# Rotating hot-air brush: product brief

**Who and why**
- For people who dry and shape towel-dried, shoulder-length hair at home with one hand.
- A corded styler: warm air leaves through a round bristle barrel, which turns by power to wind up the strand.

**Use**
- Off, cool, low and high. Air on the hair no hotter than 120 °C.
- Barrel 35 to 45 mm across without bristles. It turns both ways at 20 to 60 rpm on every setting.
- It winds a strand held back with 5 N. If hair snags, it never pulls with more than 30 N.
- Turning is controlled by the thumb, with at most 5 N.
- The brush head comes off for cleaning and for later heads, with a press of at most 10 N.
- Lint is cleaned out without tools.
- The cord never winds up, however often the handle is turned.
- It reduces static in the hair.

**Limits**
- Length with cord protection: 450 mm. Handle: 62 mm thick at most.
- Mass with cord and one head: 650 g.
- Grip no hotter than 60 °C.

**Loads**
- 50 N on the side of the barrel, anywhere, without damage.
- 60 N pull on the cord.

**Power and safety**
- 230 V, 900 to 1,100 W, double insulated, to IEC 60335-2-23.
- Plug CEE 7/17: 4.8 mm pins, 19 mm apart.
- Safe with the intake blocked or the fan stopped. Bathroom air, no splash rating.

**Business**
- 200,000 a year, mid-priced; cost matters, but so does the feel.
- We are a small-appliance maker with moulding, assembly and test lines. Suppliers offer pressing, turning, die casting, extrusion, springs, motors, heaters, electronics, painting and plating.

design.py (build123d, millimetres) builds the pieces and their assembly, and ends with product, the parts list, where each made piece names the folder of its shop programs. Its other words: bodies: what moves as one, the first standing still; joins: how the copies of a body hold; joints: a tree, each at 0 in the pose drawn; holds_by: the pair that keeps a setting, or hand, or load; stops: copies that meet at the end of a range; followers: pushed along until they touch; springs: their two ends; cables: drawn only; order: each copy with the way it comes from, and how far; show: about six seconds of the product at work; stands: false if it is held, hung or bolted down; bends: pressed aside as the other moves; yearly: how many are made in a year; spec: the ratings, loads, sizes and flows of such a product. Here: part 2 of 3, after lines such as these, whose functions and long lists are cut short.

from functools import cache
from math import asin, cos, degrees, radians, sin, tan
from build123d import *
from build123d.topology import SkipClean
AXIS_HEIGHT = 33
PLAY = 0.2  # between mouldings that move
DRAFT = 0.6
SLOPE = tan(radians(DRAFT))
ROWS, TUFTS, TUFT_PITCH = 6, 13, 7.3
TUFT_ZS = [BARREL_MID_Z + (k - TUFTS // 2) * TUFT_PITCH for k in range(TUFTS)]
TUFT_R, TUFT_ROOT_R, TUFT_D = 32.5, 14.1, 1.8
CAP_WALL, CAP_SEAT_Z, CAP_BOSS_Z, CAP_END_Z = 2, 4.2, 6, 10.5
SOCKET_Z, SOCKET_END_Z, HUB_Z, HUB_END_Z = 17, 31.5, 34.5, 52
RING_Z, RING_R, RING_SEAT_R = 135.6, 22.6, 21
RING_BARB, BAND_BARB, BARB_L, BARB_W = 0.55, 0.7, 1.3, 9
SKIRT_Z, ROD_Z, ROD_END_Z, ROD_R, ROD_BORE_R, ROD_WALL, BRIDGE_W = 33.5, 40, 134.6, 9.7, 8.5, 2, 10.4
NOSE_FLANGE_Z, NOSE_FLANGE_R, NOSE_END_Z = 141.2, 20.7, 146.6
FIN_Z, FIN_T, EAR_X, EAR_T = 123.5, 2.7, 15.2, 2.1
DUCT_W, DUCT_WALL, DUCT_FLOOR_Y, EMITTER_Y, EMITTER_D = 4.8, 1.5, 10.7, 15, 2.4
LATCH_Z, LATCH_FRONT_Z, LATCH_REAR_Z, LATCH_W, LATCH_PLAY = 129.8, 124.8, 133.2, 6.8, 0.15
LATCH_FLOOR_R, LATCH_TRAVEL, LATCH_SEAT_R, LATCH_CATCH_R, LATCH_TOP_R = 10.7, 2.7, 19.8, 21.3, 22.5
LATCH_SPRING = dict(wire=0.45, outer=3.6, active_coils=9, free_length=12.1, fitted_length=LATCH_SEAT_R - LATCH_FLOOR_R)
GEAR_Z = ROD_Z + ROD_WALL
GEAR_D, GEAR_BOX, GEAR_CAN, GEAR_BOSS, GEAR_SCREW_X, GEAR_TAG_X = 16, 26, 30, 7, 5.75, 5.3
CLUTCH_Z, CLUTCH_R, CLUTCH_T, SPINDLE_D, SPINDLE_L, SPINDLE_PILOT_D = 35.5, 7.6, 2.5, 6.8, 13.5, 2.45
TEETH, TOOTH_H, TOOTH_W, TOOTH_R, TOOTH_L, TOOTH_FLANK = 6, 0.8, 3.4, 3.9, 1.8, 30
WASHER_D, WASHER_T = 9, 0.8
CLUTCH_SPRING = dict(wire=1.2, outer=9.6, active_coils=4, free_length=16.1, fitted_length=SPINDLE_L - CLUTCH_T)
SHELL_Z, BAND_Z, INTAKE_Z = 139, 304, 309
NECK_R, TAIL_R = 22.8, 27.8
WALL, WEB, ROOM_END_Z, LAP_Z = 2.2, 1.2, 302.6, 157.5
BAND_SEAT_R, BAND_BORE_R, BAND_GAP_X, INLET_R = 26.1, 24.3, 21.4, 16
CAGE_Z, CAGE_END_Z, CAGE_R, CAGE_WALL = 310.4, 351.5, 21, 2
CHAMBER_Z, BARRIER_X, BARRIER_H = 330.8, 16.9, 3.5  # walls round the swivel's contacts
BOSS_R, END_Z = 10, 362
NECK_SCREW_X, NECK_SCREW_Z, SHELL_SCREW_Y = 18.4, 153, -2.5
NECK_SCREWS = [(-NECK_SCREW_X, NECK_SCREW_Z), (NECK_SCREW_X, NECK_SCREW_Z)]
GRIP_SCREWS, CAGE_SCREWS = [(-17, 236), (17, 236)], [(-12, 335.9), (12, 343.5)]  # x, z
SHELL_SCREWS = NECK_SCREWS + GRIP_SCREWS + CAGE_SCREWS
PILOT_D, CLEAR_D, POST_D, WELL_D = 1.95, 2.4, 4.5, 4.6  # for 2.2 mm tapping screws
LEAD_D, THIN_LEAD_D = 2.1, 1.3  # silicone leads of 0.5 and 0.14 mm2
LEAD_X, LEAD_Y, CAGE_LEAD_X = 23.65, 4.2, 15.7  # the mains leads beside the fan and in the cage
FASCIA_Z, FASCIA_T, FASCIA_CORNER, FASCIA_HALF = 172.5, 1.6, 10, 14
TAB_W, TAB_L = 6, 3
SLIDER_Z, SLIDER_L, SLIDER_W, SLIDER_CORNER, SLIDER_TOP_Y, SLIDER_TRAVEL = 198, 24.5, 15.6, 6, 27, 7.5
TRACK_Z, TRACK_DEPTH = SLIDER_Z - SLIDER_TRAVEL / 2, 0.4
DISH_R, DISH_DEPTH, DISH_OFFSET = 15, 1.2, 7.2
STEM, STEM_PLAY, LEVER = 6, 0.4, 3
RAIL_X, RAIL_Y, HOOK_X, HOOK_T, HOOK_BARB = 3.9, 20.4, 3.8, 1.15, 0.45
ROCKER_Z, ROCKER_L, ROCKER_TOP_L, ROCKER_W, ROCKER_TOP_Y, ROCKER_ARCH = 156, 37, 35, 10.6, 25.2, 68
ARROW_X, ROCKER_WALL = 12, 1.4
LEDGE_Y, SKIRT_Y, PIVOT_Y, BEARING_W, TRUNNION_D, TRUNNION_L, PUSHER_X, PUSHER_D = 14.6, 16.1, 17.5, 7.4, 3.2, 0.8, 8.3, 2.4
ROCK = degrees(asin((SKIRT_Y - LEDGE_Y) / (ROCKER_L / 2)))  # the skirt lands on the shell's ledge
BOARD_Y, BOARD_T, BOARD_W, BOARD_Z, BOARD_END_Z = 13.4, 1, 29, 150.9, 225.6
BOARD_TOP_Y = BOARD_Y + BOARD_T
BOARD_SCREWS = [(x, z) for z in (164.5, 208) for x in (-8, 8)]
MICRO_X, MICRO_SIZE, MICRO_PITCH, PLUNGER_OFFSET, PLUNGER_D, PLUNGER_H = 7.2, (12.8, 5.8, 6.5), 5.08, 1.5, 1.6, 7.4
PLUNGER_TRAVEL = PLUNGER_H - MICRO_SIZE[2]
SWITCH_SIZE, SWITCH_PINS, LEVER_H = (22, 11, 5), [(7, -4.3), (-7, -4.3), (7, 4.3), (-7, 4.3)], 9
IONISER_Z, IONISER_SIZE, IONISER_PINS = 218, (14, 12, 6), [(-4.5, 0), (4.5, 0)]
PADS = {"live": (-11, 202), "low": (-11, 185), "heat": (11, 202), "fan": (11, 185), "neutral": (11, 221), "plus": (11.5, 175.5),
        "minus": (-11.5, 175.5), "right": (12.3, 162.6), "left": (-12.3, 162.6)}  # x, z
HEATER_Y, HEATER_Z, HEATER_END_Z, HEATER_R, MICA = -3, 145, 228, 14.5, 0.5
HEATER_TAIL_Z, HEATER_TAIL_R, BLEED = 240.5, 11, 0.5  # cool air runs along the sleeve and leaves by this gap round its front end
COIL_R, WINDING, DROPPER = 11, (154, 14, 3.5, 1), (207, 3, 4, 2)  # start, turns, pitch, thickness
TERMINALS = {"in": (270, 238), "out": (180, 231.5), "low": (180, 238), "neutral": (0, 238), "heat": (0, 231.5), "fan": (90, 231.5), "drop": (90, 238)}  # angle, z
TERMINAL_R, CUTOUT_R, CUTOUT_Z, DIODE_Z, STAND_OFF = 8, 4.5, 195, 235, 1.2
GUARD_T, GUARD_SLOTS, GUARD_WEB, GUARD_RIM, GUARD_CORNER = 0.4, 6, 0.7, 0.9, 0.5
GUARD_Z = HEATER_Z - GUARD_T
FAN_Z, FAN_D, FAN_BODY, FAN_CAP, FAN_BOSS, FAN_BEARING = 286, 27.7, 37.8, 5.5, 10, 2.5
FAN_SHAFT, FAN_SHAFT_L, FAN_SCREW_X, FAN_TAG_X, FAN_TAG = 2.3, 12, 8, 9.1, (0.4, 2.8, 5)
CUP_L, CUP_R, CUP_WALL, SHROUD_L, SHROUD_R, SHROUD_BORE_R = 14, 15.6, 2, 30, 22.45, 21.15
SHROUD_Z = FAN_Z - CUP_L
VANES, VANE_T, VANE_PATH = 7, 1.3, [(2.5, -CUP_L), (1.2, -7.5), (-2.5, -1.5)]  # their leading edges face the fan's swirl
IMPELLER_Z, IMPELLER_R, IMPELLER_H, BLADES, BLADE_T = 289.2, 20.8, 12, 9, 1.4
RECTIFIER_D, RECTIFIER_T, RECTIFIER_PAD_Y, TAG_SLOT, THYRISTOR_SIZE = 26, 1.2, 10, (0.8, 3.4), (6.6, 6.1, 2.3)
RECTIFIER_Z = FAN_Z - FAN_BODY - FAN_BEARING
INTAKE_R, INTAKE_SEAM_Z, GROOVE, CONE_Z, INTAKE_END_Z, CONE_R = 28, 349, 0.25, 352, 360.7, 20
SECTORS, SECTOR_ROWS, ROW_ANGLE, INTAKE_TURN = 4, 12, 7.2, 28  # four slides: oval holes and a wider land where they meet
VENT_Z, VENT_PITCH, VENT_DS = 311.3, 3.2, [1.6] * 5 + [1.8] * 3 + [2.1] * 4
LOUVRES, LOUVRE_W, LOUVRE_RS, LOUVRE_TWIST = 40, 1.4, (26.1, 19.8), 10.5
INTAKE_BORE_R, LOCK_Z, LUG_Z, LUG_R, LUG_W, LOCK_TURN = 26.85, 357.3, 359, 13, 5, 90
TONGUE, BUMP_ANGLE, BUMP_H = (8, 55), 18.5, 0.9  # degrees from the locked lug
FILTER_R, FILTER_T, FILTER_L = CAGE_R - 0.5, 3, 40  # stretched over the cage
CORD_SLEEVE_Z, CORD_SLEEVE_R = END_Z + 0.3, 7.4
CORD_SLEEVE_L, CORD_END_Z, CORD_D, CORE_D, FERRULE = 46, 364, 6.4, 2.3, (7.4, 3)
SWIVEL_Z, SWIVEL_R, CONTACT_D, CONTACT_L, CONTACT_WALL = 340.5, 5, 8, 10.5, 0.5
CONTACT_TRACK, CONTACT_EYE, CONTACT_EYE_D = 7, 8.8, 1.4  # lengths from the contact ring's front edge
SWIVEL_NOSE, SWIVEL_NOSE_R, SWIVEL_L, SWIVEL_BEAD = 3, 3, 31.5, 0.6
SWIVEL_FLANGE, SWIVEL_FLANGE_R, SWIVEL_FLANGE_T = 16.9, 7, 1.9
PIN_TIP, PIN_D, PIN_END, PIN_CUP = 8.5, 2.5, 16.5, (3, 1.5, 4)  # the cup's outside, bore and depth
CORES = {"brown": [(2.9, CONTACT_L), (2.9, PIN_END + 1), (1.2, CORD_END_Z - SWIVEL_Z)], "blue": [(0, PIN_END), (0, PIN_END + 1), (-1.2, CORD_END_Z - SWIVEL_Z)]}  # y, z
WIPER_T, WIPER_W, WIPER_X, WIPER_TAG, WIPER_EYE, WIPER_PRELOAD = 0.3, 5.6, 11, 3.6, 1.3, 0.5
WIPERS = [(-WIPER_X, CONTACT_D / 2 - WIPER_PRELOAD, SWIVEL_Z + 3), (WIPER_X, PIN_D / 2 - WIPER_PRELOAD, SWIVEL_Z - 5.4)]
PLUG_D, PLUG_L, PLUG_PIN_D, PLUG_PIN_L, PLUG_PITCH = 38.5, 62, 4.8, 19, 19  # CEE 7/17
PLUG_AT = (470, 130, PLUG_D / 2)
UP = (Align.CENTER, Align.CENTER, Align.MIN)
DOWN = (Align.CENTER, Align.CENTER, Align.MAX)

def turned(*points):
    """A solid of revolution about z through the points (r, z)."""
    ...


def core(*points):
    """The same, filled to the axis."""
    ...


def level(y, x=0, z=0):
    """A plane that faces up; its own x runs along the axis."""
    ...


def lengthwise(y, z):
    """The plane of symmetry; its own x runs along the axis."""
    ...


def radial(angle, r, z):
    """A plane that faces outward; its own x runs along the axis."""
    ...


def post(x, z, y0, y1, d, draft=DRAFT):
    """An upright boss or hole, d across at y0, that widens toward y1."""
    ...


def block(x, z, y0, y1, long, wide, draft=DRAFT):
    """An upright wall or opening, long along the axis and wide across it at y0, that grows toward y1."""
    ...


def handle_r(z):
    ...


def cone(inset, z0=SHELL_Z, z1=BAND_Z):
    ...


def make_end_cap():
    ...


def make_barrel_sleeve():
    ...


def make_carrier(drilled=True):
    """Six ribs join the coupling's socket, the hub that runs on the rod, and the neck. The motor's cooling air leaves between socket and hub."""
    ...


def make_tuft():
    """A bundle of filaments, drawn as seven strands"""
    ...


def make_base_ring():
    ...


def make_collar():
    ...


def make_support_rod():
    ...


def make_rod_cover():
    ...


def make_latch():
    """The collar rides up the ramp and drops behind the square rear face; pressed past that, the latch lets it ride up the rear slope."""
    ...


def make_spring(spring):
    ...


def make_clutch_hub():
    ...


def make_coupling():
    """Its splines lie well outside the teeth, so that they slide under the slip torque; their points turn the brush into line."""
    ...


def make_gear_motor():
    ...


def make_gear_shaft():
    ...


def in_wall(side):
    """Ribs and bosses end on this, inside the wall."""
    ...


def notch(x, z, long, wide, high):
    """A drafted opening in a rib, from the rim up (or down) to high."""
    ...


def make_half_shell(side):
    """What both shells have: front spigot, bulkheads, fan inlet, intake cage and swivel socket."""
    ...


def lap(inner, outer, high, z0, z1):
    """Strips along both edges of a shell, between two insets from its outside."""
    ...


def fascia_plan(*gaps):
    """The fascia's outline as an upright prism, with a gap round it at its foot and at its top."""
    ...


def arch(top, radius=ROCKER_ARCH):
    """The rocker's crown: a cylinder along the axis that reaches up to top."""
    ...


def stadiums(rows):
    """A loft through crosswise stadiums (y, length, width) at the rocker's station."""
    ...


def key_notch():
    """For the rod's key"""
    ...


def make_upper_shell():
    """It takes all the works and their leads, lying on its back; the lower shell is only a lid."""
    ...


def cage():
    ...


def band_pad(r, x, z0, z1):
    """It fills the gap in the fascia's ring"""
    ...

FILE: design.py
def make_lower_shell():
    with BuildPart() as shell:
        add(make_half_shell(-1))
        add(band_pad(TAIL_R, BAND_GAP_X, BAND_Z - 0.5, INTAKE_Z - PLAY) - core((BAND_SEAT_R - 0.5, BAND_Z - 1), (BAND_SEAT_R - 0.5, INTAKE_Z)))
        add(band_pad(TAIL_R - WALL, BAND_GAP_X - WALL, BAND_Z + 0.7, INTAKE_Z - PLAY - 1.6), mode=Mode.SUBTRACT)
        for screws, top, bounds in ((NECK_SCREWS, -EAR_T / 2, in_wall(-1)), (GRIP_SCREWS, 0, in_wall(-1)), (CAGE_SCREWS, 0, cage())):
            add([post(x, z, top, -30, WELL_D + 2.2) & bounds for x, z in screws])
        add([post(x, z, SHELL_SCREW_Y, -30, WELL_D) + post(x, z, 0, -5, CLEAR_D, 0) for x, z in SHELL_SCREWS], mode=Mode.SUBTRACT)
        add([notch(s * (BARRIER_X + 0.6), CHAMBER_Z, 3, 1.6, -BARRIER_H - PLAY) for s in (-1, 1)], mode=Mode.SUBTRACT)  # for the barriers
        add(lap(WALL - 0.05, 1.15, 1.2, LAP_Z, ROOM_END_Z - 3.5))
    return shell.part

def make_front_ring():
    step, end = RING_Z + BARB_L + 0.15, SHELL_Z - 0.05
    with BuildPart() as ring:
        add(turned((RING_SEAT_R + RING_BARB + 0.05, RING_Z), (RING_R, RING_Z), (RING_R + 0.05, end), (RING_SEAT_R + 0.05, end),
                   (RING_SEAT_R + 0.05, step), (RING_SEAT_R + RING_BARB + 0.05, step)))
        add(key_notch(), mode=Mode.SUBTRACT)
    return ring.part


def track(gap):
    """The slider's track in the fascia."""
    with BuildPart() as recess:
        with BuildSketch(level(15, 0, TRACK_Z)):
            RectangleRounded(SLIDER_L + SLIDER_TRAVEL + 2 * gap, SLIDER_W + 2 * gap, SLIDER_CORNER + gap)
        extrude(amount=15)
        add(cone(TRACK_DEPTH), mode=Mode.SUBTRACT)
    return recess.part


def tab_y():
    return handle_r(FASCIA_Z) - WALL - 0.4


def make_fascia():
    step, end = INTAKE_Z - BARB_L - 0.3, INTAKE_Z - PLAY
    with BuildPart() as fascia:
        add(cone(0, FASCIA_Z - 1, end))
        with BuildPart(mode=Mode.INTERSECT):
            add([fascia_plan(0, -0.3), core((BAND_SEAT_R, BAND_Z + 0.05), (30, BAND_Z + 0.3), (30, INTAKE_Z))])
        add(cone(FASCIA_T, FASCIA_Z - 1, end), mode=Mode.SUBTRACT)
        add(core((BAND_SEAT_R + BAND_BARB + 0.03, step), (BAND_SEAT_R + BAND_BARB + 0.03, end)), mode=Mode.SUBTRACT)  # for the barb
        with BuildSketch(Plane.XY.offset(BAND_Z)):  # the ring is open underneath, and passes sideways over the cage
            Polygon((-BAND_GAP_X, 0), (-BAND_GAP_X, -17), (-30, -17), (-30, -30), (30, -30), (30, -17), (BAND_GAP_X, -17), (BAND_GAP_X, 0), align=None)
        extrude(amount=INTAKE_Z - BAND_Z, mode=Mode.SUBTRACT)
        add(track(STEM_PLAY), mode=Mode.SUBTRACT)
        with Locations((0, 22, TRACK_Z)):
            Box(2 * (HOOK_X + HOOK_BARB + PLAY), 10, STEM + SLIDER_TRAVEL + 2 * STEM_PLAY, mode=Mode.SUBTRACT)
        with BuildSketch(Plane.ZY):  # tab under the shell
            with Locations((FASCIA_Z, tab_y())):
                Polygon((-TAB_L, -1.5), (2, -1.5), (2.1, 1.7), (0.2, 1.7), (0.2, 0), (-TAB_L, 0), align=None)
        extrude(amount=TAB_W / 2, both=True)
    return fascia.part


def make_slider():
    tilt = degrees((TAIL_R - NECK_R) / (BAND_Z - SHELL_Z))
    crown = Pos(0, SLIDER_TOP_Y, SLIDER_Z) * Rot(-tilt, 0, 0)
    root, hook, foot, inner = SLIDER_TOP_Y - 2, RAIL_Y - 0.1, BOARD_TOP_Y + SWITCH_SIZE[2] + 0.1, HOOK_X - HOOK_T
    with BuildPart() as slider:
        with BuildSketch(level(22, 0, SLIDER_Z)):
            RectangleRounded(SLIDER_L, SLIDER_W, SLIDER_CORNER)
        extrude(amount=6, taper=2)
        with Locations(crown * Pos(0, -28, 0) * Rot(0, 0, -90)):
            Cylinder(28, 2 * SLIDER_L, mode=Mode.INTERSECT)
        fillet(slider.faces().sort_by(Axis.Y)[-1].edges(), 1)
        with Locations(*[crown * Pos(0, DISH_R - DISH_DEPTH, z) for z in (-DISH_OFFSET, DISH_OFFSET)]):
            Sphere(DISH_R, mode=Mode.SUBTRACT)
        add(cone(TRACK_DEPTH - 0.1), mode=Mode.SUBTRACT)
        with BuildSketch(Plane.XY.offset(SLIDER_Z - STEM / 2 + 0.5)):  # two hooks snap under the shell's rails
            Polygon((inner + 0.06, foot), (HOOK_X, foot), (HOOK_X + HOOK_BARB, hook - 0.25), (HOOK_X + HOOK_BARB, hook), (HOOK_X, hook), (HOOK_X, root), (inner, root), align=None)
            mirror(about=Plane.YZ)
        extrude(amount=STEM - 1, taper=DRAFT)
        with BuildSketch(lengthwise(0, SLIDER_Z)):  # a fork over the switch's lever
            Polygon((LEVER / 2 + 0.4, foot), (STEM / 2 - 0.1, foot), (STEM / 2, root), (LEVER / 2, root), (LEVER / 2 + 0.05, foot + 0.6), align=None)
            mirror(about=Plane.YZ)
        extrude(amount=LEVER / 2, both=True)
    return slider.part


def cradle_room():
    return block(0, ROCKER_Z, PIVOT_Y, LEDGE_Y, 2 * ROCKER_W, BEARING_W + 0.8)


def make_rocker():
    top, thin, end = ROCKER_TOP_Y + 0.3, 2 * ROCKER_WALL, ROCKER_W / 2 + TRUNNION_L
    with BuildPart() as rocker:
        add(stadiums([(SKIRT_Y, ROCKER_L, ROCKER_W), (top, ROCKER_TOP_L, ROCKER_W - 0.3)]))
        add(arch(ROCKER_TOP_Y), mode=Mode.INTERSECT)
        fillet(rocker.faces().sort_by(Axis.Y)[-1].edges(), 0.7)
        add(cradle_room(), mode=Mode.SUBTRACT)
        with BuildPart():  # trunnions with a lead-in underneath
            with Locations((0, PIVOT_Y, ROCKER_Z)):
                Cylinder(TRUNNION_D / 2, 2 * end)
            with BuildSketch(lengthwise(PIVOT_Y, ROCKER_Z)):
                Polygon((-end + TRUNNION_L, -TRUNNION_D / 2), (end - TRUNNION_L, -TRUNNION_D / 2), (end, 0), (end, TRUNNION_D), (-end, TRUNNION_D), (-end, 0), align=None)
            extrude(amount=TRUNNION_D, both=True, mode=Mode.INTERSECT)
        add(stadiums([(SKIRT_Y - 2, ROCKER_L - thin + 0.6, ROCKER_W - thin), (top, ROCKER_TOP_L - thin, ROCKER_W - thin - 0.4)]) & arch(ROCKER_TOP_Y - ROCKER_WALL), mode=Mode.SUBTRACT)
        add([post(side * PUSHER_X, ROCKER_Z, BOARD_TOP_Y + PLUNGER_H, ROCKER_TOP_Y - 1.5, PUSHER_D) for side in (-1, 1)])  # pushers
        with BuildSketch(level(ROCKER_TOP_Y - 0.5, 0, ROCKER_Z)):
            SlotOverall(7.2, 1.1)
        extrude(amount=0.9)
        with BuildPart(mode=Mode.SUBTRACT):  # arrows
            with BuildSketch(level(PIVOT_Y, 0, ROCKER_Z)):
                Polygon((-2.3, ARROW_X - 1.8), (2.3, ARROW_X - 1.8), (0, ARROW_X + 2.2), align=None)
                mirror(about=Plane.XZ)
            extrude(amount=15)
            add(arch(ROCKER_TOP_Y - 0.3), mode=Mode.SUBTRACT)
    return rocker.part


# ---------------------------------------------------------------- air and heat

def vane_places():
    return [Plane.YZ.rotated((0, 0, k * 360 / VANES)) for k in range(VANES)]


def under_vanes():
    """The rooms before the vanes, drafted toward the front."""
    (u, z), inner, outer = VANE_PATH[-1], CUP_R - 0.2, SHROUD_BORE_R + 0.2
    with BuildPart() as rooms:
        with BuildSketch(*vane_places()):
            with BuildLine():
                Spline(*VANE_PATH)
                Polyline((u, z), (u - 1, z), (u - 1.7, -CUP_L), VANE_PATH[0])
            make_face()
        extrude(amount=SHROUD_R)
        add(turned((inner - 0.15, -CUP_L), (outer + 0.15, -CUP_L), (outer, 0), (inner, 0)), mode=Mode.INTERSECT)
    return rooms.part

def make_motor_housing():
    end = SHROUD_L - CUP_L
    with BuildPart() as housing:
        add(core((CUP_R, -CUP_L), (CUP_R - 0.17, CUP_WALL - 0.8), (CUP_R - 1, CUP_WALL)))
        add(turned((SHROUD_BORE_R, -CUP_L), (SHROUD_R, -CUP_L), (SHROUD_R + SHROUD_L * SLOPE, end), (SHROUD_BORE_R + SHROUD_L * SLOPE, end)))
        add(under_vanes(), mode=Mode.SUBTRACT)
        with BuildSketch(*vane_places()):
            with BuildLine():
                Spline(*[(u - VANE_T / 2, z) for u, z in VANE_PATH])
                Spline(*[(u + VANE_T / 2, z) for u, z in VANE_PATH])
                for u, z in VANE_PATH[::2]:
                    Line((u - VANE_T / 2, z), (u + VANE_T / 2, z))
            make_face()
        extrude(amount=SHROUD_BORE_R + 0.8)
        with BuildSketch(Plane.XY.offset(end)):  # these ribs key it, and shut the mains leads in their channels
            with Locations((-LEAD_X + 0.3, 0.85), (LEAD_X - 0.3, 0.85)):
                Rectangle(2.6, 1.7)
        extrude(amount=-SHROUD_L, taper=DRAFT)
        add(core((FAN_D / 2 + 0.2, -CUP_L), (FAN_D / 2 + 0.05, 0), (FAN_BOSS / 2 + 0.05, 0), (FAN_BOSS / 2 + 0.05, CUP_WALL)), mode=Mode.SUBTRACT)
        with Locations((-FAN_SCREW_X, 0), (FAN_SCREW_X, 0)):
            Cylinder(1.4, CUP_WALL, align=UP, mode=Mode.SUBTRACT)
    return housing.part


def make_impeller():
    with BuildPart() as impeller:
        with BuildSketch():
            with PolarLocations(IMPELLER_R / 2 + 1, BLADES):
                Rectangle(IMPELLER_R - 2, BLADE_T)
        extrude(amount=IMPELLER_H, taper=DRAFT)
        add(core((IMPELLER_R, 0), (IMPELLER_R - 0.15, IMPELLER_H - 3), (IMPELLER_R - 3, IMPELLER_H), (9, IMPELLER_H), (4, IMPELLER_H - 2)), mode=Mode.INTERSECT)
        add(core((CUP_R, 0), (CUP_R, 0.8), (3.2, IMPELLER_H - 1.5), (1.5, IMPELLER_H)))
        add(turned((2.8, 0), (CUP_R - 1.3, 0), (2.9, IMPELLER_H - 3.1)), mode=Mode.SUBTRACT)
        add(core((2.8, 0), (2.85, 5)))
        Cylinder(FAN_SHAFT / 2 - 0.01, FAN_Z + FAN_SHAFT_L + 0.5 - IMPELLER_Z, align=UP, mode=Mode.SUBTRACT)
    return impeller.part


def make_fan_motor():
    with BuildPart() as motor:
        add(core((FAN_BOSS / 2, -FAN_BODY - FAN_BEARING), (FAN_BOSS / 2, -FAN_BODY), (FAN_D / 2 - 0.5, -FAN_BODY), (FAN_D / 2 - 0.5, FAN_CAP - FAN_BODY),
                 (FAN_D / 2, FAN_CAP - FAN_BODY), (FAN_D / 2, -0.9), (FAN_D / 2 - 0.9, 0), (FAN_BOSS / 2, 0), (FAN_BOSS / 2, CUP_WALL)))
        Cylinder(FAN_SHAFT / 2 + 0.02, 6, mode=Mode.SUBTRACT)
        with Locations((-FAN_TAG_X, 0, -FAN_BODY), (FAN_TAG_X, 0, -FAN_BODY)):
            Box(*FAN_TAG, align=DOWN)
        with Locations((-FAN_SCREW_X, 0), (FAN_SCREW_X, 0)):
            Cylinder(1.25, 4, align=DOWN, mode=Mode.SUBTRACT)
    return motor.part


def make_fan_shaft():
    """Its end is knurled, and cuts into the impeller's bore; drawn plain"""
    return core((FAN_SHAFT / 2, -2.9), (FAN_SHAFT / 2, FAN_SHAFT_L))


def make_heater_sleeve():
    return turned((HEATER_R - MICA, HEATER_Z), (HEATER_R, HEATER_Z), (HEATER_R, HEATER_END_Z), (HEATER_R - MICA, HEATER_END_Z))


def make_heater_frame():
    edge = HEATER_R - MICA
    with BuildPart() as frame:
        for quarter in range(4):
            with BuildSketch(Plane.XZ.rotated((0, 0, 90 * quarter))):
                shoulder = HEATER_END_Z + 2 * (quarter == 1)  # the upper plate has an ear
                Polygon((0, HEATER_Z + 4), (edge - 0.01, HEATER_Z + 4), (edge - 0.01, shoulder), (HEATER_TAIL_R, shoulder), (HEATER_TAIL_R, HEATER_TAIL_Z), (0, HEATER_TAIL_Z), align=None)
                for start, turns, pitch, thick in (WINDING, DROPPER):
                    with Locations(*[(COIL_R - thick / 2, start + (k + quarter / 4) * pitch) for k in range(turns + (quarter == 0))]):
                        Rectangle(5, thick + 0.2, align=(Align.MIN, Align.CENTER), mode=Mode.SUBTRACT)
                with Locations(*[(TERMINAL_R, z) for a, z in TERMINALS.values() if a == 90 * quarter]):
                    Circle(1, mode=Mode.SUBTRACT)
            extrude(amount=MICA / 2, both=True)
    return frame.part


def make_coil(start, turns, pitch, thick):
    """Corrugated or finely coiled nichrome, drawn as a plain helix"""
    with BuildPart() as coil:
        with BuildLine():
            path = Helix(pitch, turns * pitch, COIL_R, center=(0, 0, start))
        with BuildSketch(Plane(path @ 0, z_dir=path % 0)):
            RegularPolygon(thick / 2, 4)
        sweep(is_frenet=True)
    return coil.part


def make_heater_terminals():
    eyelet = turned((0.6, -0.6), (1.8, -0.6), (1.8, -MICA / 2), (1, -MICA / 2), (1, MICA / 2), (1.8, MICA / 2), (1.8, 0.6), (0.6, 0.6))
    with BuildPart() as terminals:
        with Locations(*[Rot(0, 0, a) * level(0, TERMINAL_R, z).location for a, z in TERMINALS.values()]):
            add(eyelet)
    return terminals.part


def stood_off(body, span):
    """A part on two legs, so that the air passes all round it; its leads to the terminals are left out"""
    with BuildPart() as part:
        with Locations((0, 0, STAND_OFF)):
            add(body)
        with GridLocations(span, 0, 2, 1):
            Cylinder(0.5, STAND_OFF + 1, align=UP)
    return part.part


def make_thermostat():
    return stood_off(Box(20, 5, 3.5, align=UP), 17)


def make_thermal_fuse():
    return stood_off(Pos(0, 0, 2) * Cylinder(2, 14, rotation=(0, 90, 0)), 12)


def make_diode():
    """A DO-201AD case."""
    return stood_off(Pos(0, 0, 2.65) * Cylinder(2.65, 9.5, rotation=(0, 90, 0)), 8)


def guard_slots():
    """The corners of each slot."""
    r = HEATER_R - GUARD_RIM
    pitch = (2 * r - 1.4 + GUARD_WEB) / GUARD_SLOTS
    edges = [(k * pitch + GUARD_WEB / 2, (k + 1) * pitch - GUARD_WEB / 2) for k in range(-GUARD_SLOTS // 2, GUARD_SLOTS // 2)]
    return [[(s * (r**2 - y**2) ** 0.5, y) for s, y in ((-1, low), (1, low), (1, high), (-1, high))] for low, high in edges]


def make_outlet_guard():
    with BuildPart() as guard:
        with BuildSketch():
            Circle(HEATER_R)
            with BuildSketch(mode=Mode.SUBTRACT) as slots:
                for corners in guard_slots():
                    Polygon(*corners, align=None)
                fillet(slots.vertices(), GUARD_CORNER)
        extrude(amount=GUARD_T)
    return guard.part


@cache
def intake_bore():
    """It has flats, on which the mould's pins and blades shut off"""
    with BuildPart() as bore:
        with BuildSketch(Plane.XY.offset(INTAKE_Z + 1.2)):
            RegularPolygon(INTAKE_BORE_R, LOUVRES)
        extrude(amount=CONE_Z - INTAKE_Z - 2, taper=DRAFT)
        extrude(bore.faces().sort_by(Axis.Z)[-1], INTAKE_END_Z - CONE_Z - 1, taper=43)
        add(core((BAND_SEAT_R + 0.3, INTAKE_Z), (BAND_SEAT_R + 0.25, INTAKE_Z + 0.5), (INTAKE_BORE_R - 0.1, INTAKE_Z + 1.2)))
        add(core((LUG_R + 3.1, LOCK_Z), (LUG_R + 3.3, INTAKE_END_Z - 1.8)), mode=Mode.SUBTRACT)
    return bore.part


def vent_sector(pierced=True, over=0):
    """One slide's share of the wall; its holes all lie along x."""
    r = INTAKE_R + over
    with BuildPart() as sector:
        with BuildSketch(Plane.XZ.rotated((0, 0, -180 / SECTORS))):
            Polygon((BAND_SEAT_R, INTAKE_Z), (r - GROOVE, INTAKE_Z), (r, INTAKE_Z + GROOVE), (r, INTAKE_SEAM_Z - 2 * GROOVE),
                    (r - GROOVE, INTAKE_SEAM_Z - GROOVE), (r, INTAKE_SEAM_Z), (BAND_SEAT_R, INTAKE_SEAM_Z), align=None)
        revolve(axis=Axis.Z, revolution_arc=360 / SECTORS)
        add(intake_bore(), mode=Mode.SUBTRACT)
        if pierced:
            holes = [(d, INTAKE_R * sin(radians((row + 0.5 - SECTOR_ROWS / 2) * ROW_ANGLE)), VENT_Z + (k + row % 2 / 2) * VENT_PITCH)
                     for row in range(SECTOR_ROWS) for k, d in enumerate(VENT_DS[row % 2:])]
            with BuildSketch(Plane.YZ):
                for size in set(VENT_DS):
                    with Locations(*[(y, z) for d, y, z in holes if d == size]):
                        Circle(size / 2 - over)
            extrude(amount=INTAKE_R + 1, mode=Mode.SUBTRACT)
    return sector.part


def lock_openings():
    """The notch that lets a lug in, and the slit that frees the detent's tongue"""
    with BuildSketch() as openings:
        SlotArc(Edge.make_circle(LUG_R + 0.8, start_angle=TONGUE[0], end_angle=TONGUE[1]), 1)
        with PolarLocations(LUG_R + 0.8, 1, TONGUE[0]):
            Rectangle(4.5, 1, align=(Align.MAX, Align.CENTER))
        with PolarLocations(LUG_R + 0.4, 1, LOCK_TURN):
            Rectangle(4.5, LUG_W + 0.8, align=(Align.MAX, Align.CENTER))
    return openings.sketch


def make_intake_cover(pierced=True):
    floor, locked = LUG_Z - PLAY, 90 - INTAKE_TURN
    with BuildPart() as cover:
        add(core((INTAKE_R, INTAKE_SEAM_Z), (INTAKE_R - 0.05, CONE_Z), (CONE_R + 0.6, INTAKE_END_Z - 0.5), (CONE_R - 0.6, INTAKE_END_Z)))
        add(intake_bore(), mode=Mode.SUBTRACT)
        add(core((BOSS_R + PLAY, LOCK_Z), (BOSS_R + PLAY, floor), (LUG_R + 1.6, floor), (LUG_R + 1.7, INTAKE_END_Z)), mode=Mode.SUBTRACT)  # twist lock
        with BuildSketch(Plane.XY.offset(floor)):
            with PolarLocations(0, 2, locked):
                add(lock_openings())
        extrude(amount=LOCK_Z - floor, mode=Mode.SUBTRACT)
        with Locations((0, 0, floor)):
            with PolarLocations(0, 2, locked), Locations((LUG_R - 0.3, -LUG_W / 2 - 0.9)):  # stops where it is locked
                Box(4.4, 1.6, 1.5, align=UP)
            with PolarLocations(0, 2, locked + LOCK_TURN), Locations((LUG_R - 0.3, LUG_W / 2 + 1.2)):  # and just past the notches
                Box(4.4, 1.6, 1.5, align=UP)
            with PolarLocations(LUG_R - 1.25, 2, locked + BUMP_ANGLE):  # detents
                Cone(1.4, 0.25, BUMP_H, align=UP)
        outer, inner = Vector(LOUVRE_RS[0], 0), Vector(LOUVRE_RS[1], 0).rotate(Axis.Z, LOUVRE_TWIST)
        with BuildSketch(Plane.XY.offset(INTAKE_END_Z)):
            with PolarLocations(0, LOUVRES):
                SlotCenterPoint((outer + inner) / 2, outer, LOUVRE_W)
        extrude(amount=CONE_Z - 1 - INTAKE_END_Z, taper=DRAFT, mode=Mode.SUBTRACT)
        sector = vent_sector(pierced)
        with PolarLocations(0, SECTORS), SkipClean():
            add(sector, clean=False)
    return cover.part


def make_filter():
    return turned((FILTER_R, 0), (FILTER_R + FILTER_T, 0), (FILTER_R + FILTER_T, FILTER_L), (FILTER_R, FILTER_L))


# ---------------------------------------------------------------- electrics

def make_switch_board():
    with BuildPart() as board:
        with BuildSketch():
            with Locations(((BOARD_Z + BOARD_END_Z) / 2, 0)):
                Rectangle(BOARD_END_Z - BOARD_Z, BOARD_W)
            with Locations(*[(z, x) for x, z in BOARD_SCREWS]):
                Circle(CLEAR_D / 2, mode=Mode.SUBTRACT)
        extrude(amount=BOARD_T)
    return board.part


def make_rectifier_board():
    with BuildPart() as board:
        with BuildSketch():
            Circle(RECTIFIER_D / 2)
            with GridLocations(2 * FAN_TAG_X, 0, 2, 1):
                SlotOverall(TAG_SLOT[1], TAG_SLOT[0], rotation=90, mode=Mode.SUBTRACT)
        extrude(amount=RECTIFIER_T)
    return board.part


def make_thyristor():
    """It shorts the 24 V supply when a 47 V Zener diode trips it; that diode and the bridge are left out"""
    with BuildPart() as thyristor:
        Box(*THYRISTOR_SIZE, align=UP)
    return thyristor.part


def make_microswitch():
    with BuildPart() as case:
        Box(*MICRO_SIZE, align=UP)
        chamfer(case.edges().filter_by(Axis.Y), 0.4)
        with Locations((PLUNGER_OFFSET, 0, MICRO_SIZE[2])):
            Cylinder(PLUNGER_D / 2 + 0.05, 2.2, align=DOWN, mode=Mode.SUBTRACT)
    return case.part


def make_plunger():
    with BuildPart() as plunger:
        with Locations((PLUNGER_OFFSET, 0, PLUNGER_H)):
            Cylinder(PLUNGER_D / 2, 2.1, align=DOWN)
        fillet(plunger.edges().group_by(Axis.Z)[-1], 0.3)
    return plunger.part


def make_slide_switch():
    with BuildPart() as body:
        Box(*SWITCH_SIZE, align=UP)
        with Locations((0, 0, 2)):
            Box(SLIDER_TRAVEL + 8, 7, 2.1, align=UP, mode=Mode.SUBTRACT)
            Box(SLIDER_TRAVEL + LEVER + 0.4, LEVER + 0.2, 5, align=UP, mode=Mode.SUBTRACT)
    return body.part


def make_switch_lever():
    with BuildPart() as lever:
        with Locations((0, 0, 2.05)):
            Box(8, 6.9, 2, align=UP)
            Box(LEVER, LEVER, LEVER_H - 2.05, align=UP)
    return lever.part


def make_ioniser():
    with BuildPart() as ioniser:
        Box(*IONISER_SIZE, align=UP)
    return ioniser.part


def make_emitter():
    """A carbon-fibre brush in a barbed silicone grommet, at the end of the ioniser's high-voltage lead."""
    r = EMITTER_D / 2
    return core((0.6, -2.6), (0.5, -1), (r - 0.2, -1), (r + 0.35, -0.2), (r + 0.35, 0), (r, 0), (r, DUCT_WALL), (r + 0.5, DUCT_WALL), (r + 0.5, DUCT_WALL + 3))


def wiper_outline():
    """Corners (x, y, radius), from the screw toward the contact."""
    pad = WIPER_W / 2
    half = [(-WIPER_TAG - 1.7, 1.7, 0.5), (-pad, 1.7, 0.3), (-pad, pad, 0.5), (pad, pad, 3), (WIPER_X + 2, 1, 0.5)]
    return [(x, -y, r) for x, y, r in half] + half[::-1]


def make_wiper():
    with BuildPart() as wiper:
        with BuildSketch() as blank:
            Polygon(*[p[:2] for p in wiper_outline()], align=None)
            for x, y, r in wiper_outline():
                fillet(blank.vertices().sort_by_distance((x, y, 0))[0], r)
            Circle(CLEAR_D / 2, mode=Mode.SUBTRACT)
            with Locations((-WIPER_TAG, 0)):
                Circle(WIPER_EYE / 2, mode=Mode.SUBTRACT)
        extrude(amount=WIPER_T)
    return wiper.part


def wired_contacts():
    """The cord with one core crimped in the pin's cup and the other hooked through the ring's eye and soldered."""
    with BuildPart() as contacts:
        add([core(*pin_profile()), make_contact_ring(eye=False), Pos(0, 0, -SWIVEL_Z) * make_cord_end()])
        for path in CORES.values():
            with BuildPart():
                for y, z in path:
                    with BuildSketch(Plane.XY.offset(z)), Locations((0, y)):
                        Circle(CORE_D / 2)
                loft(ruled=True)
    return contacts.part


def swivel_blank():
    behind, bead = SWIVEL_FLANGE + SWIVEL_FLANGE_T, SWIVEL_R + SWIVEL_BEAD
    return core((SWIVEL_NOSE_R, -SWIVEL_NOSE), (SWIVEL_NOSE_R, 0), (CONTACT_D / 2, 0), (CONTACT_D / 2, CONTACT_TRACK), (SWIVEL_R, CONTACT_TRACK), (SWIVEL_R, SWIVEL_FLANGE),
                (SWIVEL_FLANGE_R, SWIVEL_FLANGE), (SWIVEL_FLANGE_R, behind), (SWIVEL_R, behind), (SWIVEL_R, SWIVEL_L - 2.2), (bead, SWIVEL_L - 2), (bead, SWIVEL_L - 0.2), (SWIVEL_R, SWIVEL_L))


def make_swivel_body():
    """Moulded round the wired contacts and the cord's ferrule, which takes the pull."""
    with BuildPart() as body:
        add(swivel_blank())
        add(wired_contacts(), mode=Mode.SUBTRACT)
    return body.part


def pin_profile(cup=False):
    r, (d, bore, deep) = PIN_D / 2, PIN_CUP
    outside = [(r - 0.3, -PIN_TIP), (r, 0.5 - PIN_TIP), (r, PIN_END - deep - 1.3), (d / 2, PIN_END - deep - 0.8), (d / 2, PIN_END)]
    return outside + [(bore / 2, PIN_END), (bore / 2, PIN_END - deep)] * cup


def make_contact_pin():
    return core(*pin_profile(cup=True))


def make_contact_ring(eye=True):
    r = CONTACT_D / 2
    with BuildPart() as ring:
        add(turned((r - CONTACT_WALL, 0), (r, 0), (r, CONTACT_L), (r - CONTACT_WALL, CONTACT_L)))
        if eye:
            add(post(0, CONTACT_EYE, 0, r, CONTACT_EYE_D, 0), mode=Mode.SUBTRACT)
    return ring.part


def make_cord_end():
    r, (d, long), z = CORD_D / 2, FERRULE, CORD_END_Z + 1
    return core((r, CORD_END_Z), (r, z), (d / 2, z), (d / 2, z + long), (r, z + long), (r, CORD_SLEEVE_Z + CORD_SLEEVE_L + 6))


def wired_swivel():
    """The swivel with its contacts and the cord, as it goes into the sleeve's mould."""
    with BuildPart() as swivel:
        with Locations((0, 0, SWIVEL_Z)):
            add(swivel_blank())
        add(make_cord_end())
    return swivel.part


def make_cord_sleeve():
    with BuildPart() as sleeve:
        with Locations((0, 0, CORD_SLEEVE_Z)):
            add(core((CORD_SLEEVE_R, 0), (CORD_SLEEVE_R - 0.4, 16), (4.7, CORD_SLEEVE_L)))
            for z in range(20, CORD_SLEEVE_L - 4, 4):  # grooves that let it bend
                add(turned((4.4, z), (8, z - 0.2), (8, z + 1.7), (4.4, z + 1.5)), mode=Mode.SUBTRACT)
        add(wired_swivel(), mode=Mode.SUBTRACT)
    return sleeve.part


def make_plug():
    with BuildPart() as plug:
        add(core((18.4, 0), (18.4, 17.5), (PLUG_D / 2, 17.5), (PLUG_D / 2, 21.5), (9, 38), (6, 38), (4.4, PLUG_L)))
        with GridLocations(36.8, 0, 2, 1):  # for the socket's guide ribs
            Box(5, 5.4, 17.5, align=UP, mode=Mode.SUBTRACT)
        with GridLocations(0, 34, 1, 2):  # for its earth contacts
            Box(7.5, 20, 17.5, align=UP, mode=Mode.SUBTRACT)
        with GridLocations(PLUG_PITCH, 0, 2, 1):
            Cylinder(PLUG_PIN_D / 2, PLUG_PIN_L, align=DOWN)
    return plug.part


def make_screw(d, long, head, high, pointed=True):
    with BuildPart() as screw:
        tip = (0.1 * d, -long), (d / 2, 0.8 * d - long)
        add(core(*(tip if pointed else [(0.38 * d, -long), (d / 2, 0.12 * d - long)]), (d / 2, 0), (head / 2, 0), (head / 2, 0.5 * high), (0.3 * head, high)))
        with Locations((0, 0, high)), PolarLocations(0, 2, angular_range=180):
            Box(0.5 * head, 0.2 * d, high, mode=Mode.SUBTRACT)
    return screw.part


def make_washer():
    return turned((1.6, 0), (WASHER_D / 2, 0), (WASHER_D / 2, WASHER_T), (1.6, WASHER_T))


if __name__ == "__main__":
    AXIS = Plane((0, 0, AXIS_HEIGHT), x_dir=(0, 1, 0), z_dir=(1, 0, 0)).location
    FLIP = Rot(180, 0, 0)
    HEATER = AXIS * Pos(0, HEATER_Y, 0)
    WASHER_Z = CLUTCH_Z - SPINDLE_L - WASHER_T

    def at(z, x=0, y=0):
        return AXIS * Pos(x, y, z)

    def on(y, x=0, z=0):
        return AXIS * level(y, x, z).location

    tuft, wiper, microswitch, plunger = make_tuft(), make_wiper(), make_microswitch(), make_plunger()
    long_screw, short_screw = make_screw(2.2, 9.5, 4.2, 1.8), make_screw(2.2, 6.5, 4.2, 1.8)
    fan_screw, gear_screw = make_screw(2.5, 5, 5, 2.1, False), make_screw(2, 5, 4, 1.6, False)
    micro_places = [on(BOARD_TOP_Y, side * MICRO_X, ROCKER_Z) * Rot(0, 0, 90 * side) for side in (1, -1)]
    assembly = Compound(children=[
        AXIS * make_lower_shell(),  # Lower shell-1
        AXIS * make_upper_shell(),  # Upper shell-1
        AXIS * make_front_ring(),  # Front ring-1
        AXIS * make_fascia(),  # Fascia-1
        AXIS * make_slider(),  # Slider-1
        AXIS * make_rocker(),  # Rocker-1

        AXIS * Rot(0, 0, INTAKE_TURN) * make_intake_cover(),  # Intake cover-1
        at(CAGE_Z) * make_filter(),  # Foam filter-1

        *[on(SHELL_SCREW_Y, x, z) * FLIP * long_screw for x, z in SHELL_SCREWS],  # Shell screw
        AXIS * make_end_cap(),  # End cap-1
        AXIS * make_barrel_sleeve(),  # Barrel sleeve-1
        AXIS * make_carrier(),  # Bristle carrier-1
        *[AXIS * radial(k * 360 / ROWS, TUFT_ROOT_R, z).location * tuft for k in range(ROWS) for z in TUFT_ZS],  # Tuft
        AXIS * make_base_ring(),  # Base ring-1
        AXIS * make_collar(),  # Collar-1
        at(CAP_SEAT_Z) * FLIP * make_screw(2.9, 9.5, 5.5, 2.4),  # Cap screw-1
        AXIS * make_support_rod(),  # Support rod-1
        at(ROD_END_Z) * make_rod_cover(),  # Rod cover-1
        AXIS * make_latch(),  # Latch-1
        on(-LATCH_FLOOR_R, 0, LATCH_Z) * FLIP * make_spring(LATCH_SPRING),  # Latch spring-1
        at(GEAR_Z) * make_gear_motor(),  # Gear motor-1
        at(GEAR_Z) * make_gear_shaft(),  # Gear motor shaft-1
        *[at(ROD_Z, x) * FLIP * gear_screw for x in (-GEAR_SCREW_X, GEAR_SCREW_X)],  # Gear motor screw
        at(CLUTCH_Z) * make_clutch_hub(),  # Clutch hub-1
        at(CLUTCH_Z) * make_coupling(),  # Coupling-1
        at(CLUTCH_Z - SPINDLE_L) * make_spring(CLUTCH_SPRING),  # Clutch spring-1
        at(WASHER_Z) * make_washer(),  # Clutch washer-1
        at(WASHER_Z) * FLIP * make_screw(2.9, 6.5, 5.5, 2.4),  # Clutch screw-1
        at(GUARD_Z, 0, HEATER_Y) * make_outlet_guard(),  # Outlet guard-1
        HEATER * make_heater_sleeve(),  # Heater sleeve-1
        HEATER * make_heater_frame(),  # Heater frame-1
        HEATER * make_coil(*WINDING),  # Heater winding-1
        HEATER * make_coil(*DROPPER),  # Dropping coil-1
        HEATER * make_heater_terminals(),  # Heater terminals-1
        on(HEATER_Y + MICA / 2, -CUTOUT_R, CUTOUT_Z) * make_thermostat(),  # Thermostat-1
        on(HEATER_Y - MICA / 2, -CUTOUT_R, CUTOUT_Z) * FLIP * make_thermal_fuse(),  # Thermal fuse-1
        on(HEATER_Y - MICA / 2, -CUTOUT_R, DIODE_Z) * FLIP * make_diode(),  # Diode-1
        at(FAN_Z) * make_motor_housing(),  # Motor housing-1
        at(FAN_Z) * make_fan_motor(),  # Fan motor-1
        at(FAN_Z) * make_fan_shaft(),  # Fan motor shaft-1
        *[at(FAN_Z + CUP_WALL, x) * fan_screw for x in (-FAN_SCREW_X, FAN_SCREW_X)],  # Fan motor screw
        at(IMPELLER_Z) * make_impeller(),  # Impeller-1
        at(RECTIFIER_Z) * Rot(0, 180, 0) * make_rectifier_board(),  # Rectifier board-1
        at(RECTIFIER_Z - RECTIFIER_T) * Rot(0, 180, 0) * make_thyristor(),  # Thyristor-1
        on(BOARD_Y) * make_switch_board(),  # Switch board-1
        *[on(BOARD_Y, x, z) * FLIP * short_screw for x, z in BOARD_SCREWS],  # Board screw
        *[place * microswitch for place in micro_places],  # Microswitch
        *[place * plunger for place in micro_places],  # Microswitch plunger
        on(BOARD_TOP_Y, 0, TRACK_Z) * make_slide_switch(),  # Slide switch-1
        on(BOARD_TOP_Y, 0, SLIDER_Z) * make_switch_lever(),  # Slide switch lever-1
        on(BOARD_TOP_Y, 0, IONISER_Z) * make_ioniser(),  # Ioniser-1
        at(FIN_Z, 0, EMITTER_Y) * make_emitter(),  # Ion emitter-1
        *[on(y, x, z) * Rot(0, 0, 90 if x < 0 else -90) * wiper for x, y, z in WIPERS],  # Wiper
        *[on(y, x, z) * FLIP * short_screw for x, y, z in WIPERS],  # Wiper screw
        at(SWIVEL_Z) * make_swivel_body(),  # Swivel body-1
        at(SWIVEL_Z) * make_contact_pin(),  # Contact pin-1
        at(SWIVEL_Z) * make_contact_ring(),  # Contact ring-1
        AXIS * make_cord_sleeve(),  # Cord sleeve-1
        AXIS * make_cord_end(),  # Mains cord-1
        Pos(PLUG_AT) * Rot(0, 90, 0) * Rot(0, 0, 90) * make_plug(),  # Mains plug-1
    ])


def world(x, y, z):
    return [z, x, y + AXIS_HEIGHT]


def copies(name, count):
    return [f"{name}-{k + 1}" for k in range(count)]


def made(name, material, finish, **more):
    return {name: {"folder": name.lower().replace(" ", "_"), "material": material, "finish": finish, **more}}


def bought(name, what, material, finish, grams, **more):
    return {name: {"bought": what, "material": material, "finish": finish, "grams": grams, **more}}


def tapped(d, pitch, xs, depth):
    return [{"male": False, "d": d, "pitch": pitch, "from": [x, 0, 0], "to": [x, 0, depth]} for x in xs]


def put(what, way, travel, **more):
    return {"put": [what] if isinstance(what, str) else what, "from": way, "travel": travel, **more}


def wire(colour, *points, d=THIN_LEAD_D, on="frame", insulation="silicone"):
    points = [Vector(world(*p)) for p in points]
    ways = [after - before for before, after in zip(points[:1] + points[:-1], points[1:] + points[-1:])]
    return {"d": d, "finish": f"{colour} {insulation}", "through": [[on, list(p), list(way.normalized())] for p, way in zip(points, ways)]}


def terminal_at(name):
    angle, z = TERMINALS[name]
    c, s = cos(radians(angle)), sin(radians(angle))
    return TERMINAL_R * c + 0.6 * s, HEATER_Y + TERMINAL_R * s + 0.6 * abs(c), z


def to_pad(name, x, y):
    """Through a notch of the rear bulkhead at (x, y), and along under the board."""
    pad_x, pad_z = PADS[name]
    return (x, y, HEATER_END_Z + 3), (x, y, HEATER_END_Z - 3), (x, y, pad_z + 5), (x, y, pad_z + 2.5), (pad_x, BOARD_Y, pad_z)


def mains_lead(colour, wiper, *end):
    x, y, z = wiper
    s = x / WIPER_X
    run = [(CAGE_LEAD_X, CHAMBER_Z), (CAGE_LEAD_X, CAGE_Z), (17, BAND_Z + 2.8), (22, BAND_Z + 2.2), (LEAD_X, BAND_Z), (LEAD_X, BAND_Z - 2),
           (LEAD_X, SHROUD_Z + 2), (LEAD_X, SHROUD_Z - 1), (22, SHROUD_Z - 5), (17, RECTIFIER_Z - 1)]
    return wire(colour, (x + s * WIPER_TAG, y + WIPER_T, z), (s * CAGE_LEAD_X, y + 2, z - 2.5), *[(s * x, LEAD_Y + 1 * (z == CHAMBER_Z), z) for x, z in run], *end, d=LEAD_D)


def through_duct(x):
    return (x, EMITTER_Y - 2, ROD_END_Z), (x, EMITTER_Y - 2, NOSE_END_Z + 2)


def gear_lead(colour, s, name):
    pad_x, pad_z = PADS[name]
    return wire(colour, (s * GEAR_TAG_X, 0, GEAR_Z + GEAR_BOX + GEAR_CAN + 4), (s * 1.6, 5, FIN_Z), (s * 1.6, 10, FIN_Z + 5), *through_duct(s * 1.6),
                (s * 7, 11.5, BOARD_Z + 3), (s * 10, 11, pad_z - 3), (pad_x, BOARD_Y, pad_z))


TIP, CORD, TOP, BOTTOM = [-1, 0, 0], [1, 0, 0], [0, 0, 1], [0, 0, -1]
MATT, GLOSS, GOLD = "#232325 matt plastic", "#08080a gloss plastic", "#d3bca6 metallic paint"
HEATER_UNIT = "open-coil mica heater 230 V 916 W with sleeve, motor dropping coil, half-wave diode 1N5408, thermostat 105 C and thermal fuse 142 C"
FAN_UNIT = "brushed DC fan motor 385, 24 V 29 W, 22000 rpm anticlockwise seen on the shaft, knurled shaft, insulated for mains"
GEAR_UNIT = "planetary gear motor 16 mm, 24 V 4 W, 30 rpm at 0.4 N m, class B winding (130 C), insulated for mains"
MICRO_UNIT = "changeover microswitch 12.8 x 5.8 with short board pins, 1 A 250 V, 4 N"
SWITCH_UNIT = "hair-dryer slide switch, 4 pins, 4 positions with detents (off; 1-4; 1-4 and 2-3; 1-3-4), 250 V 6 A, PCB"
IONISER_UNIT = "potted negative-ion module with high-voltage lead and carbon brush, 230 V 1 W, PCB"
CORD_UNIT = "mains cord 2 x 0.75 mm2, 2 m, with crimped ferrule and moulded plug CEE 7/17, 10 A 250 V"
HEATER_PARTS = ["Heater sleeve-1", "Heater frame-1", "Heater winding-1", "Dropping coil-1", "Thermostat-1", "Thermal fuse-1", "Diode-1", "Heater terminals-1"]
ALL_TUFTS = copies("Tuft", ROWS * TUFTS)
RECTIFIER_FACE_Z = RECTIFIER_Z - RECTIFIER_T

product = {
    "name": "Rotating hot-air brush",
    "yearly": 200000,
    "pieces": {
        **made("Lower shell", "PC V0", MATT),
        **made("Upper shell", "PC V0", MATT),
        **made("Front ring", "PC V0", GLOSS),
        **made("Fascia", "PC V0", GLOSS),
        **made("Slider", "ABS V0", GOLD),
        **made("Rocker", "PC V0", MATT),
        **made("Intake cover", "ABS V0", "#b9a696 metallic paint"),
        **made("Foam filter", "foam", "black foam"),
        **made("End cap", "PA6-GF30", MATT),
        **made("Barrel sleeve", "aluminium 3003-H14", GOLD),
        **made("Bristle carrier", "PA6-GF30", MATT),
        **made("Base ring", "PA6-GF30", MATT),
        **made("Collar", "PBT-GF30", MATT),
        **made("Support rod", "PPS-GF40", MATT),
        **made("Rod cover", "PPS-GF40", MATT),
        **made("Latch", "PA6-GF30", MATT),
        **made("Latch spring", "stainless steel 304", "stainless steel"),
        **made("Clutch hub", "PPS-GF40", "tan plastic"),
        **made("Coupling", "PA6-GF30", "white plastic"),
        **made("Clutch spring", "stainless steel 304", "stainless steel"),
        **made("Outlet guard", "stainless steel 304", "stainless steel"),
        **made("Motor housing", "PBT-GF30 V0", "dark grey plastic"),
        **made("Impeller", "PC V0", "grey plastic"),
        **made("Rectifier board", "FR4", "green"),
        **made("Switch board", "FR4", "green"),
        **made("Wiper", "phosphor bronze", "phosphor bronze", flexible=True),
        **made("Swivel body", "PBT-GF30 V0", MATT),
        **made("Contact pin", "brass C260", "nickel"),
        **made("Contact ring", "brass C260", "nickel"),
        **made("Cord sleeve", "PVC", MATT),
        **bought("Tuft", "tuft of heat-resistant nylon bristles with anchor, 1.8 x 18.5", "PA6", "black plastic", 0.06),  # bought as filament and wire, cut in the tufting machine
        **bought("Gear motor", GEAR_UNIT, "steel", "zinc steel", 42, threads=tapped(2, 0.4, (-GEAR_SCREW_X, GEAR_SCREW_X), 4)),
        **bought("Gear motor shaft", GEAR_UNIT, "steel C45", "steel", 1.5),
        **bought("Fan motor", FAN_UNIT, "steel", "zinc steel", 75, threads=tapped(2.5, 0.45, (-FAN_SCREW_X, FAN_SCREW_X), -4)),
        **bought("Fan motor shaft", FAN_UNIT, "steel", "steel", 0.5),
        **bought("Heater sleeve", HEATER_UNIT, "mica", "#c9c2b2 paint", 8),
        **bought("Heater frame", HEATER_UNIT, "mica", "#c9c2b2 paint", 5),
        **bought("Heater winding", HEATER_UNIT, "nichrome", "steel", 4.4),
        **bought("Dropping coil", HEATER_UNIT, "nichrome", "steel", 2),
        **bought("Heater terminals", HEATER_UNIT, "brass", "brass", 0.35),
        **bought("Thermostat", HEATER_UNIT, "steel", "steel", 1.5),
        **bought("Thermal fuse", HEATER_UNIT, "brass", "nickel", 1),
        **bought("Diode", HEATER_UNIT, "epoxy", "black plastic", 1),
        **bought("Thyristor", "thyristor 4 A 400 V, TO-252, PCB", "epoxy", "black plastic", 0.35),
        **bought("Microswitch", MICRO_UNIT, "pbt", "black plastic", 0.5),
        **bought("Microswitch plunger", MICRO_UNIT, "pbt", "red plastic", 0.01),
        **bought("Slide switch", SWITCH_UNIT, "pbt", "black plastic", 3),
        **bought("Slide switch lever", SWITCH_UNIT, "pbt", "black plastic", 0.3),
        **bought("Ioniser", IONISER_UNIT, "epoxy", "black plastic", 3),
        **bought("Ion emitter", IONISER_UNIT, "silicone", "black rubber", 0.05),
        **bought("Mains cord", CORD_UNIT, "pvc", "black plastic", 3),
        **bought("Mains plug", CORD_UNIT, "pvc", "black plastic", 140),  # with the weight of the free cord
        "Shell screw": {"bought": "TAPPING 2.2x9.5"},
        "Board screw": {"bought": "TAPPING 2.2x6.5"},
        "Wiper screw": {"bought": "TAPPING 2.2x6.5"},
        "Cap screw": {"bought": "TAPPING 2.9x9.5"},
        "Clutch screw": {"bought": "TAPPING 2.9x6.5"},
        "Gear motor screw": {"bought": "ISO7045 M2x5"},  # with a locking patch
        "Fan motor screw": {"bought": "ISO7045 M2.5x5"},  # with a locking patch
        **bought("Clutch washer", "large washer ISO7093 M3, 9 x 0.8", "steel", "zinc steel", 0.35),
    },
    "bodies": {
        "frame": ["Lower shell-1", "Upper shell-1"],  # the collar counts as frame, but pulls off with the brush when the latch is pressed
        "fan": ["Fan motor shaft-1", "Impeller-1"],
        "drive": ["Gear motor shaft-1", "Clutch hub-1", "Clutch washer-1", "Clutch screw-1", "Clutch spring-1"],
        "brush": ["Bristle carrier-1", "End cap-1", "Barrel sleeve-1", "Base ring-1", "Cap screw-1", *ALL_TUFTS],
        "coupling": ["Coupling-1"],
        "rocker": ["Rocker-1"],
        "right plunger": ["Microswitch plunger-1"],
        "left plunger": ["Microswitch plunger-2"],
        "slider": ["Slider-1", "Slide switch lever-1"],
        "latch": ["Latch-1"],
        "cord": ["Swivel body-1", "Contact pin-1", "Contact ring-1", "Cord sleeve-1", "Mains cord-1"],
    },
    "joins": [
        ["Front ring-1", "Upper shell-1", "snap"], ["Front ring-1", "Lower shell-1", "snap"], ["Fascia-1", "Upper shell-1", "snap"],
        ["Rocker-1", "Upper shell-1", "snap"], ["Slider-1", "Upper shell-1", "snap"], ["Latch-1", "Support rod-1", "snap"],
        ["Collar-1", "Latch-1", "snap"],  # it clicks over the sprung latch, and comes off when that is pressed
        ["Intake cover-1", "Lower shell-1", "snap"], ["Intake cover-1", "Upper shell-1", "snap"],  # a quarter-turn bayonet with a detent, undone by hand
        ["Rod cover-1", "Support rod-1", "glue"], ["Clutch hub-1", "Gear motor shaft-1", "glue"],  # epoxy for 150 C; the shaft's flat carries the torque
        ["Impeller-1", "Fan motor shaft-1", "press"], ["Ion emitter-1", "Support rod-1", "snap"],
        *[["Swivel body-1", part, "overmould"] for part in ("Contact pin-1", "Contact ring-1", "Mains cord-1")],
        ["Cord sleeve-1", "Swivel body-1", "overmould"], ["Cord sleeve-1", "Mains cord-1", "overmould"], ["Rectifier board-1", "Fan motor-1", "solder"],
        ["Thyristor-1", "Rectifier board-1", "solder"],
        *[[part, "Switch board-1", "solder"] for part in ("Microswitch-1", "Microswitch-2", "Slide switch-1", "Ioniser-1")],
        *[[tuft, "Bristle carrier-1", "press"] for tuft in ALL_TUFTS],  # folded over a wire anchor that bites into the hole's wall
    ],
    "joints": [
        {"name": "fan", "type": "hinge", "on": "frame", "moves": "fan", "at": world(0, 0, FAN_Z), "axis": CORD},
        {"name": "spin", "type": "hinge", "on": "frame", "moves": "drive", "at": world(0, 0, GEAR_Z), "axis": CORD},
        {"name": "slip", "type": "hinge", "on": "drive", "moves": "brush", "at": world(0, 0, HUB_END_Z), "axis": CORD, "holds_by": ["Coupling-1", "Clutch hub-1"]},
        {"name": "clutch lift", "type": "slide", "on": "brush", "moves": "coupling", "at": world(0, 0, CLUTCH_Z), "axis": TIP, "range": [0, TOOTH_H]},
        {"name": "rocker", "type": "hinge", "on": "frame", "moves": "rocker", "at": world(0, PIVOT_Y, ROCKER_Z), "axis": CORD, "range": [-ROCK, ROCK]},
        *[{"name": name, "type": "slide", "on": "frame", "moves": name, "at": world(s * (MICRO_X + PLUNGER_OFFSET), BOARD_TOP_Y + PLUNGER_H, ROCKER_Z),
           "axis": BOTTOM, "range": [0, PLUNGER_TRAVEL]} for s, name in ((1, "right plunger"), (-1, "left plunger"))],
        {"name": "slider", "type": "slide", "on": "frame", "moves": "slider", "at": world(0, SLIDER_TOP_Y, SLIDER_Z), "axis": TIP, "range": [0, SLIDER_TRAVEL],
         "holds_by": ["Slide switch lever-1", "Slide switch-1"]},
        {"name": "latch", "type": "slide", "on": "frame", "moves": "latch", "at": world(0, -LATCH_SEAT_R, LATCH_Z), "axis": TOP, "range": [0, LATCH_TRAVEL]},
        {"name": "swivel", "type": "hinge", "on": "frame", "moves": "cord", "at": world(0, 0, END_Z), "axis": CORD},
    ],
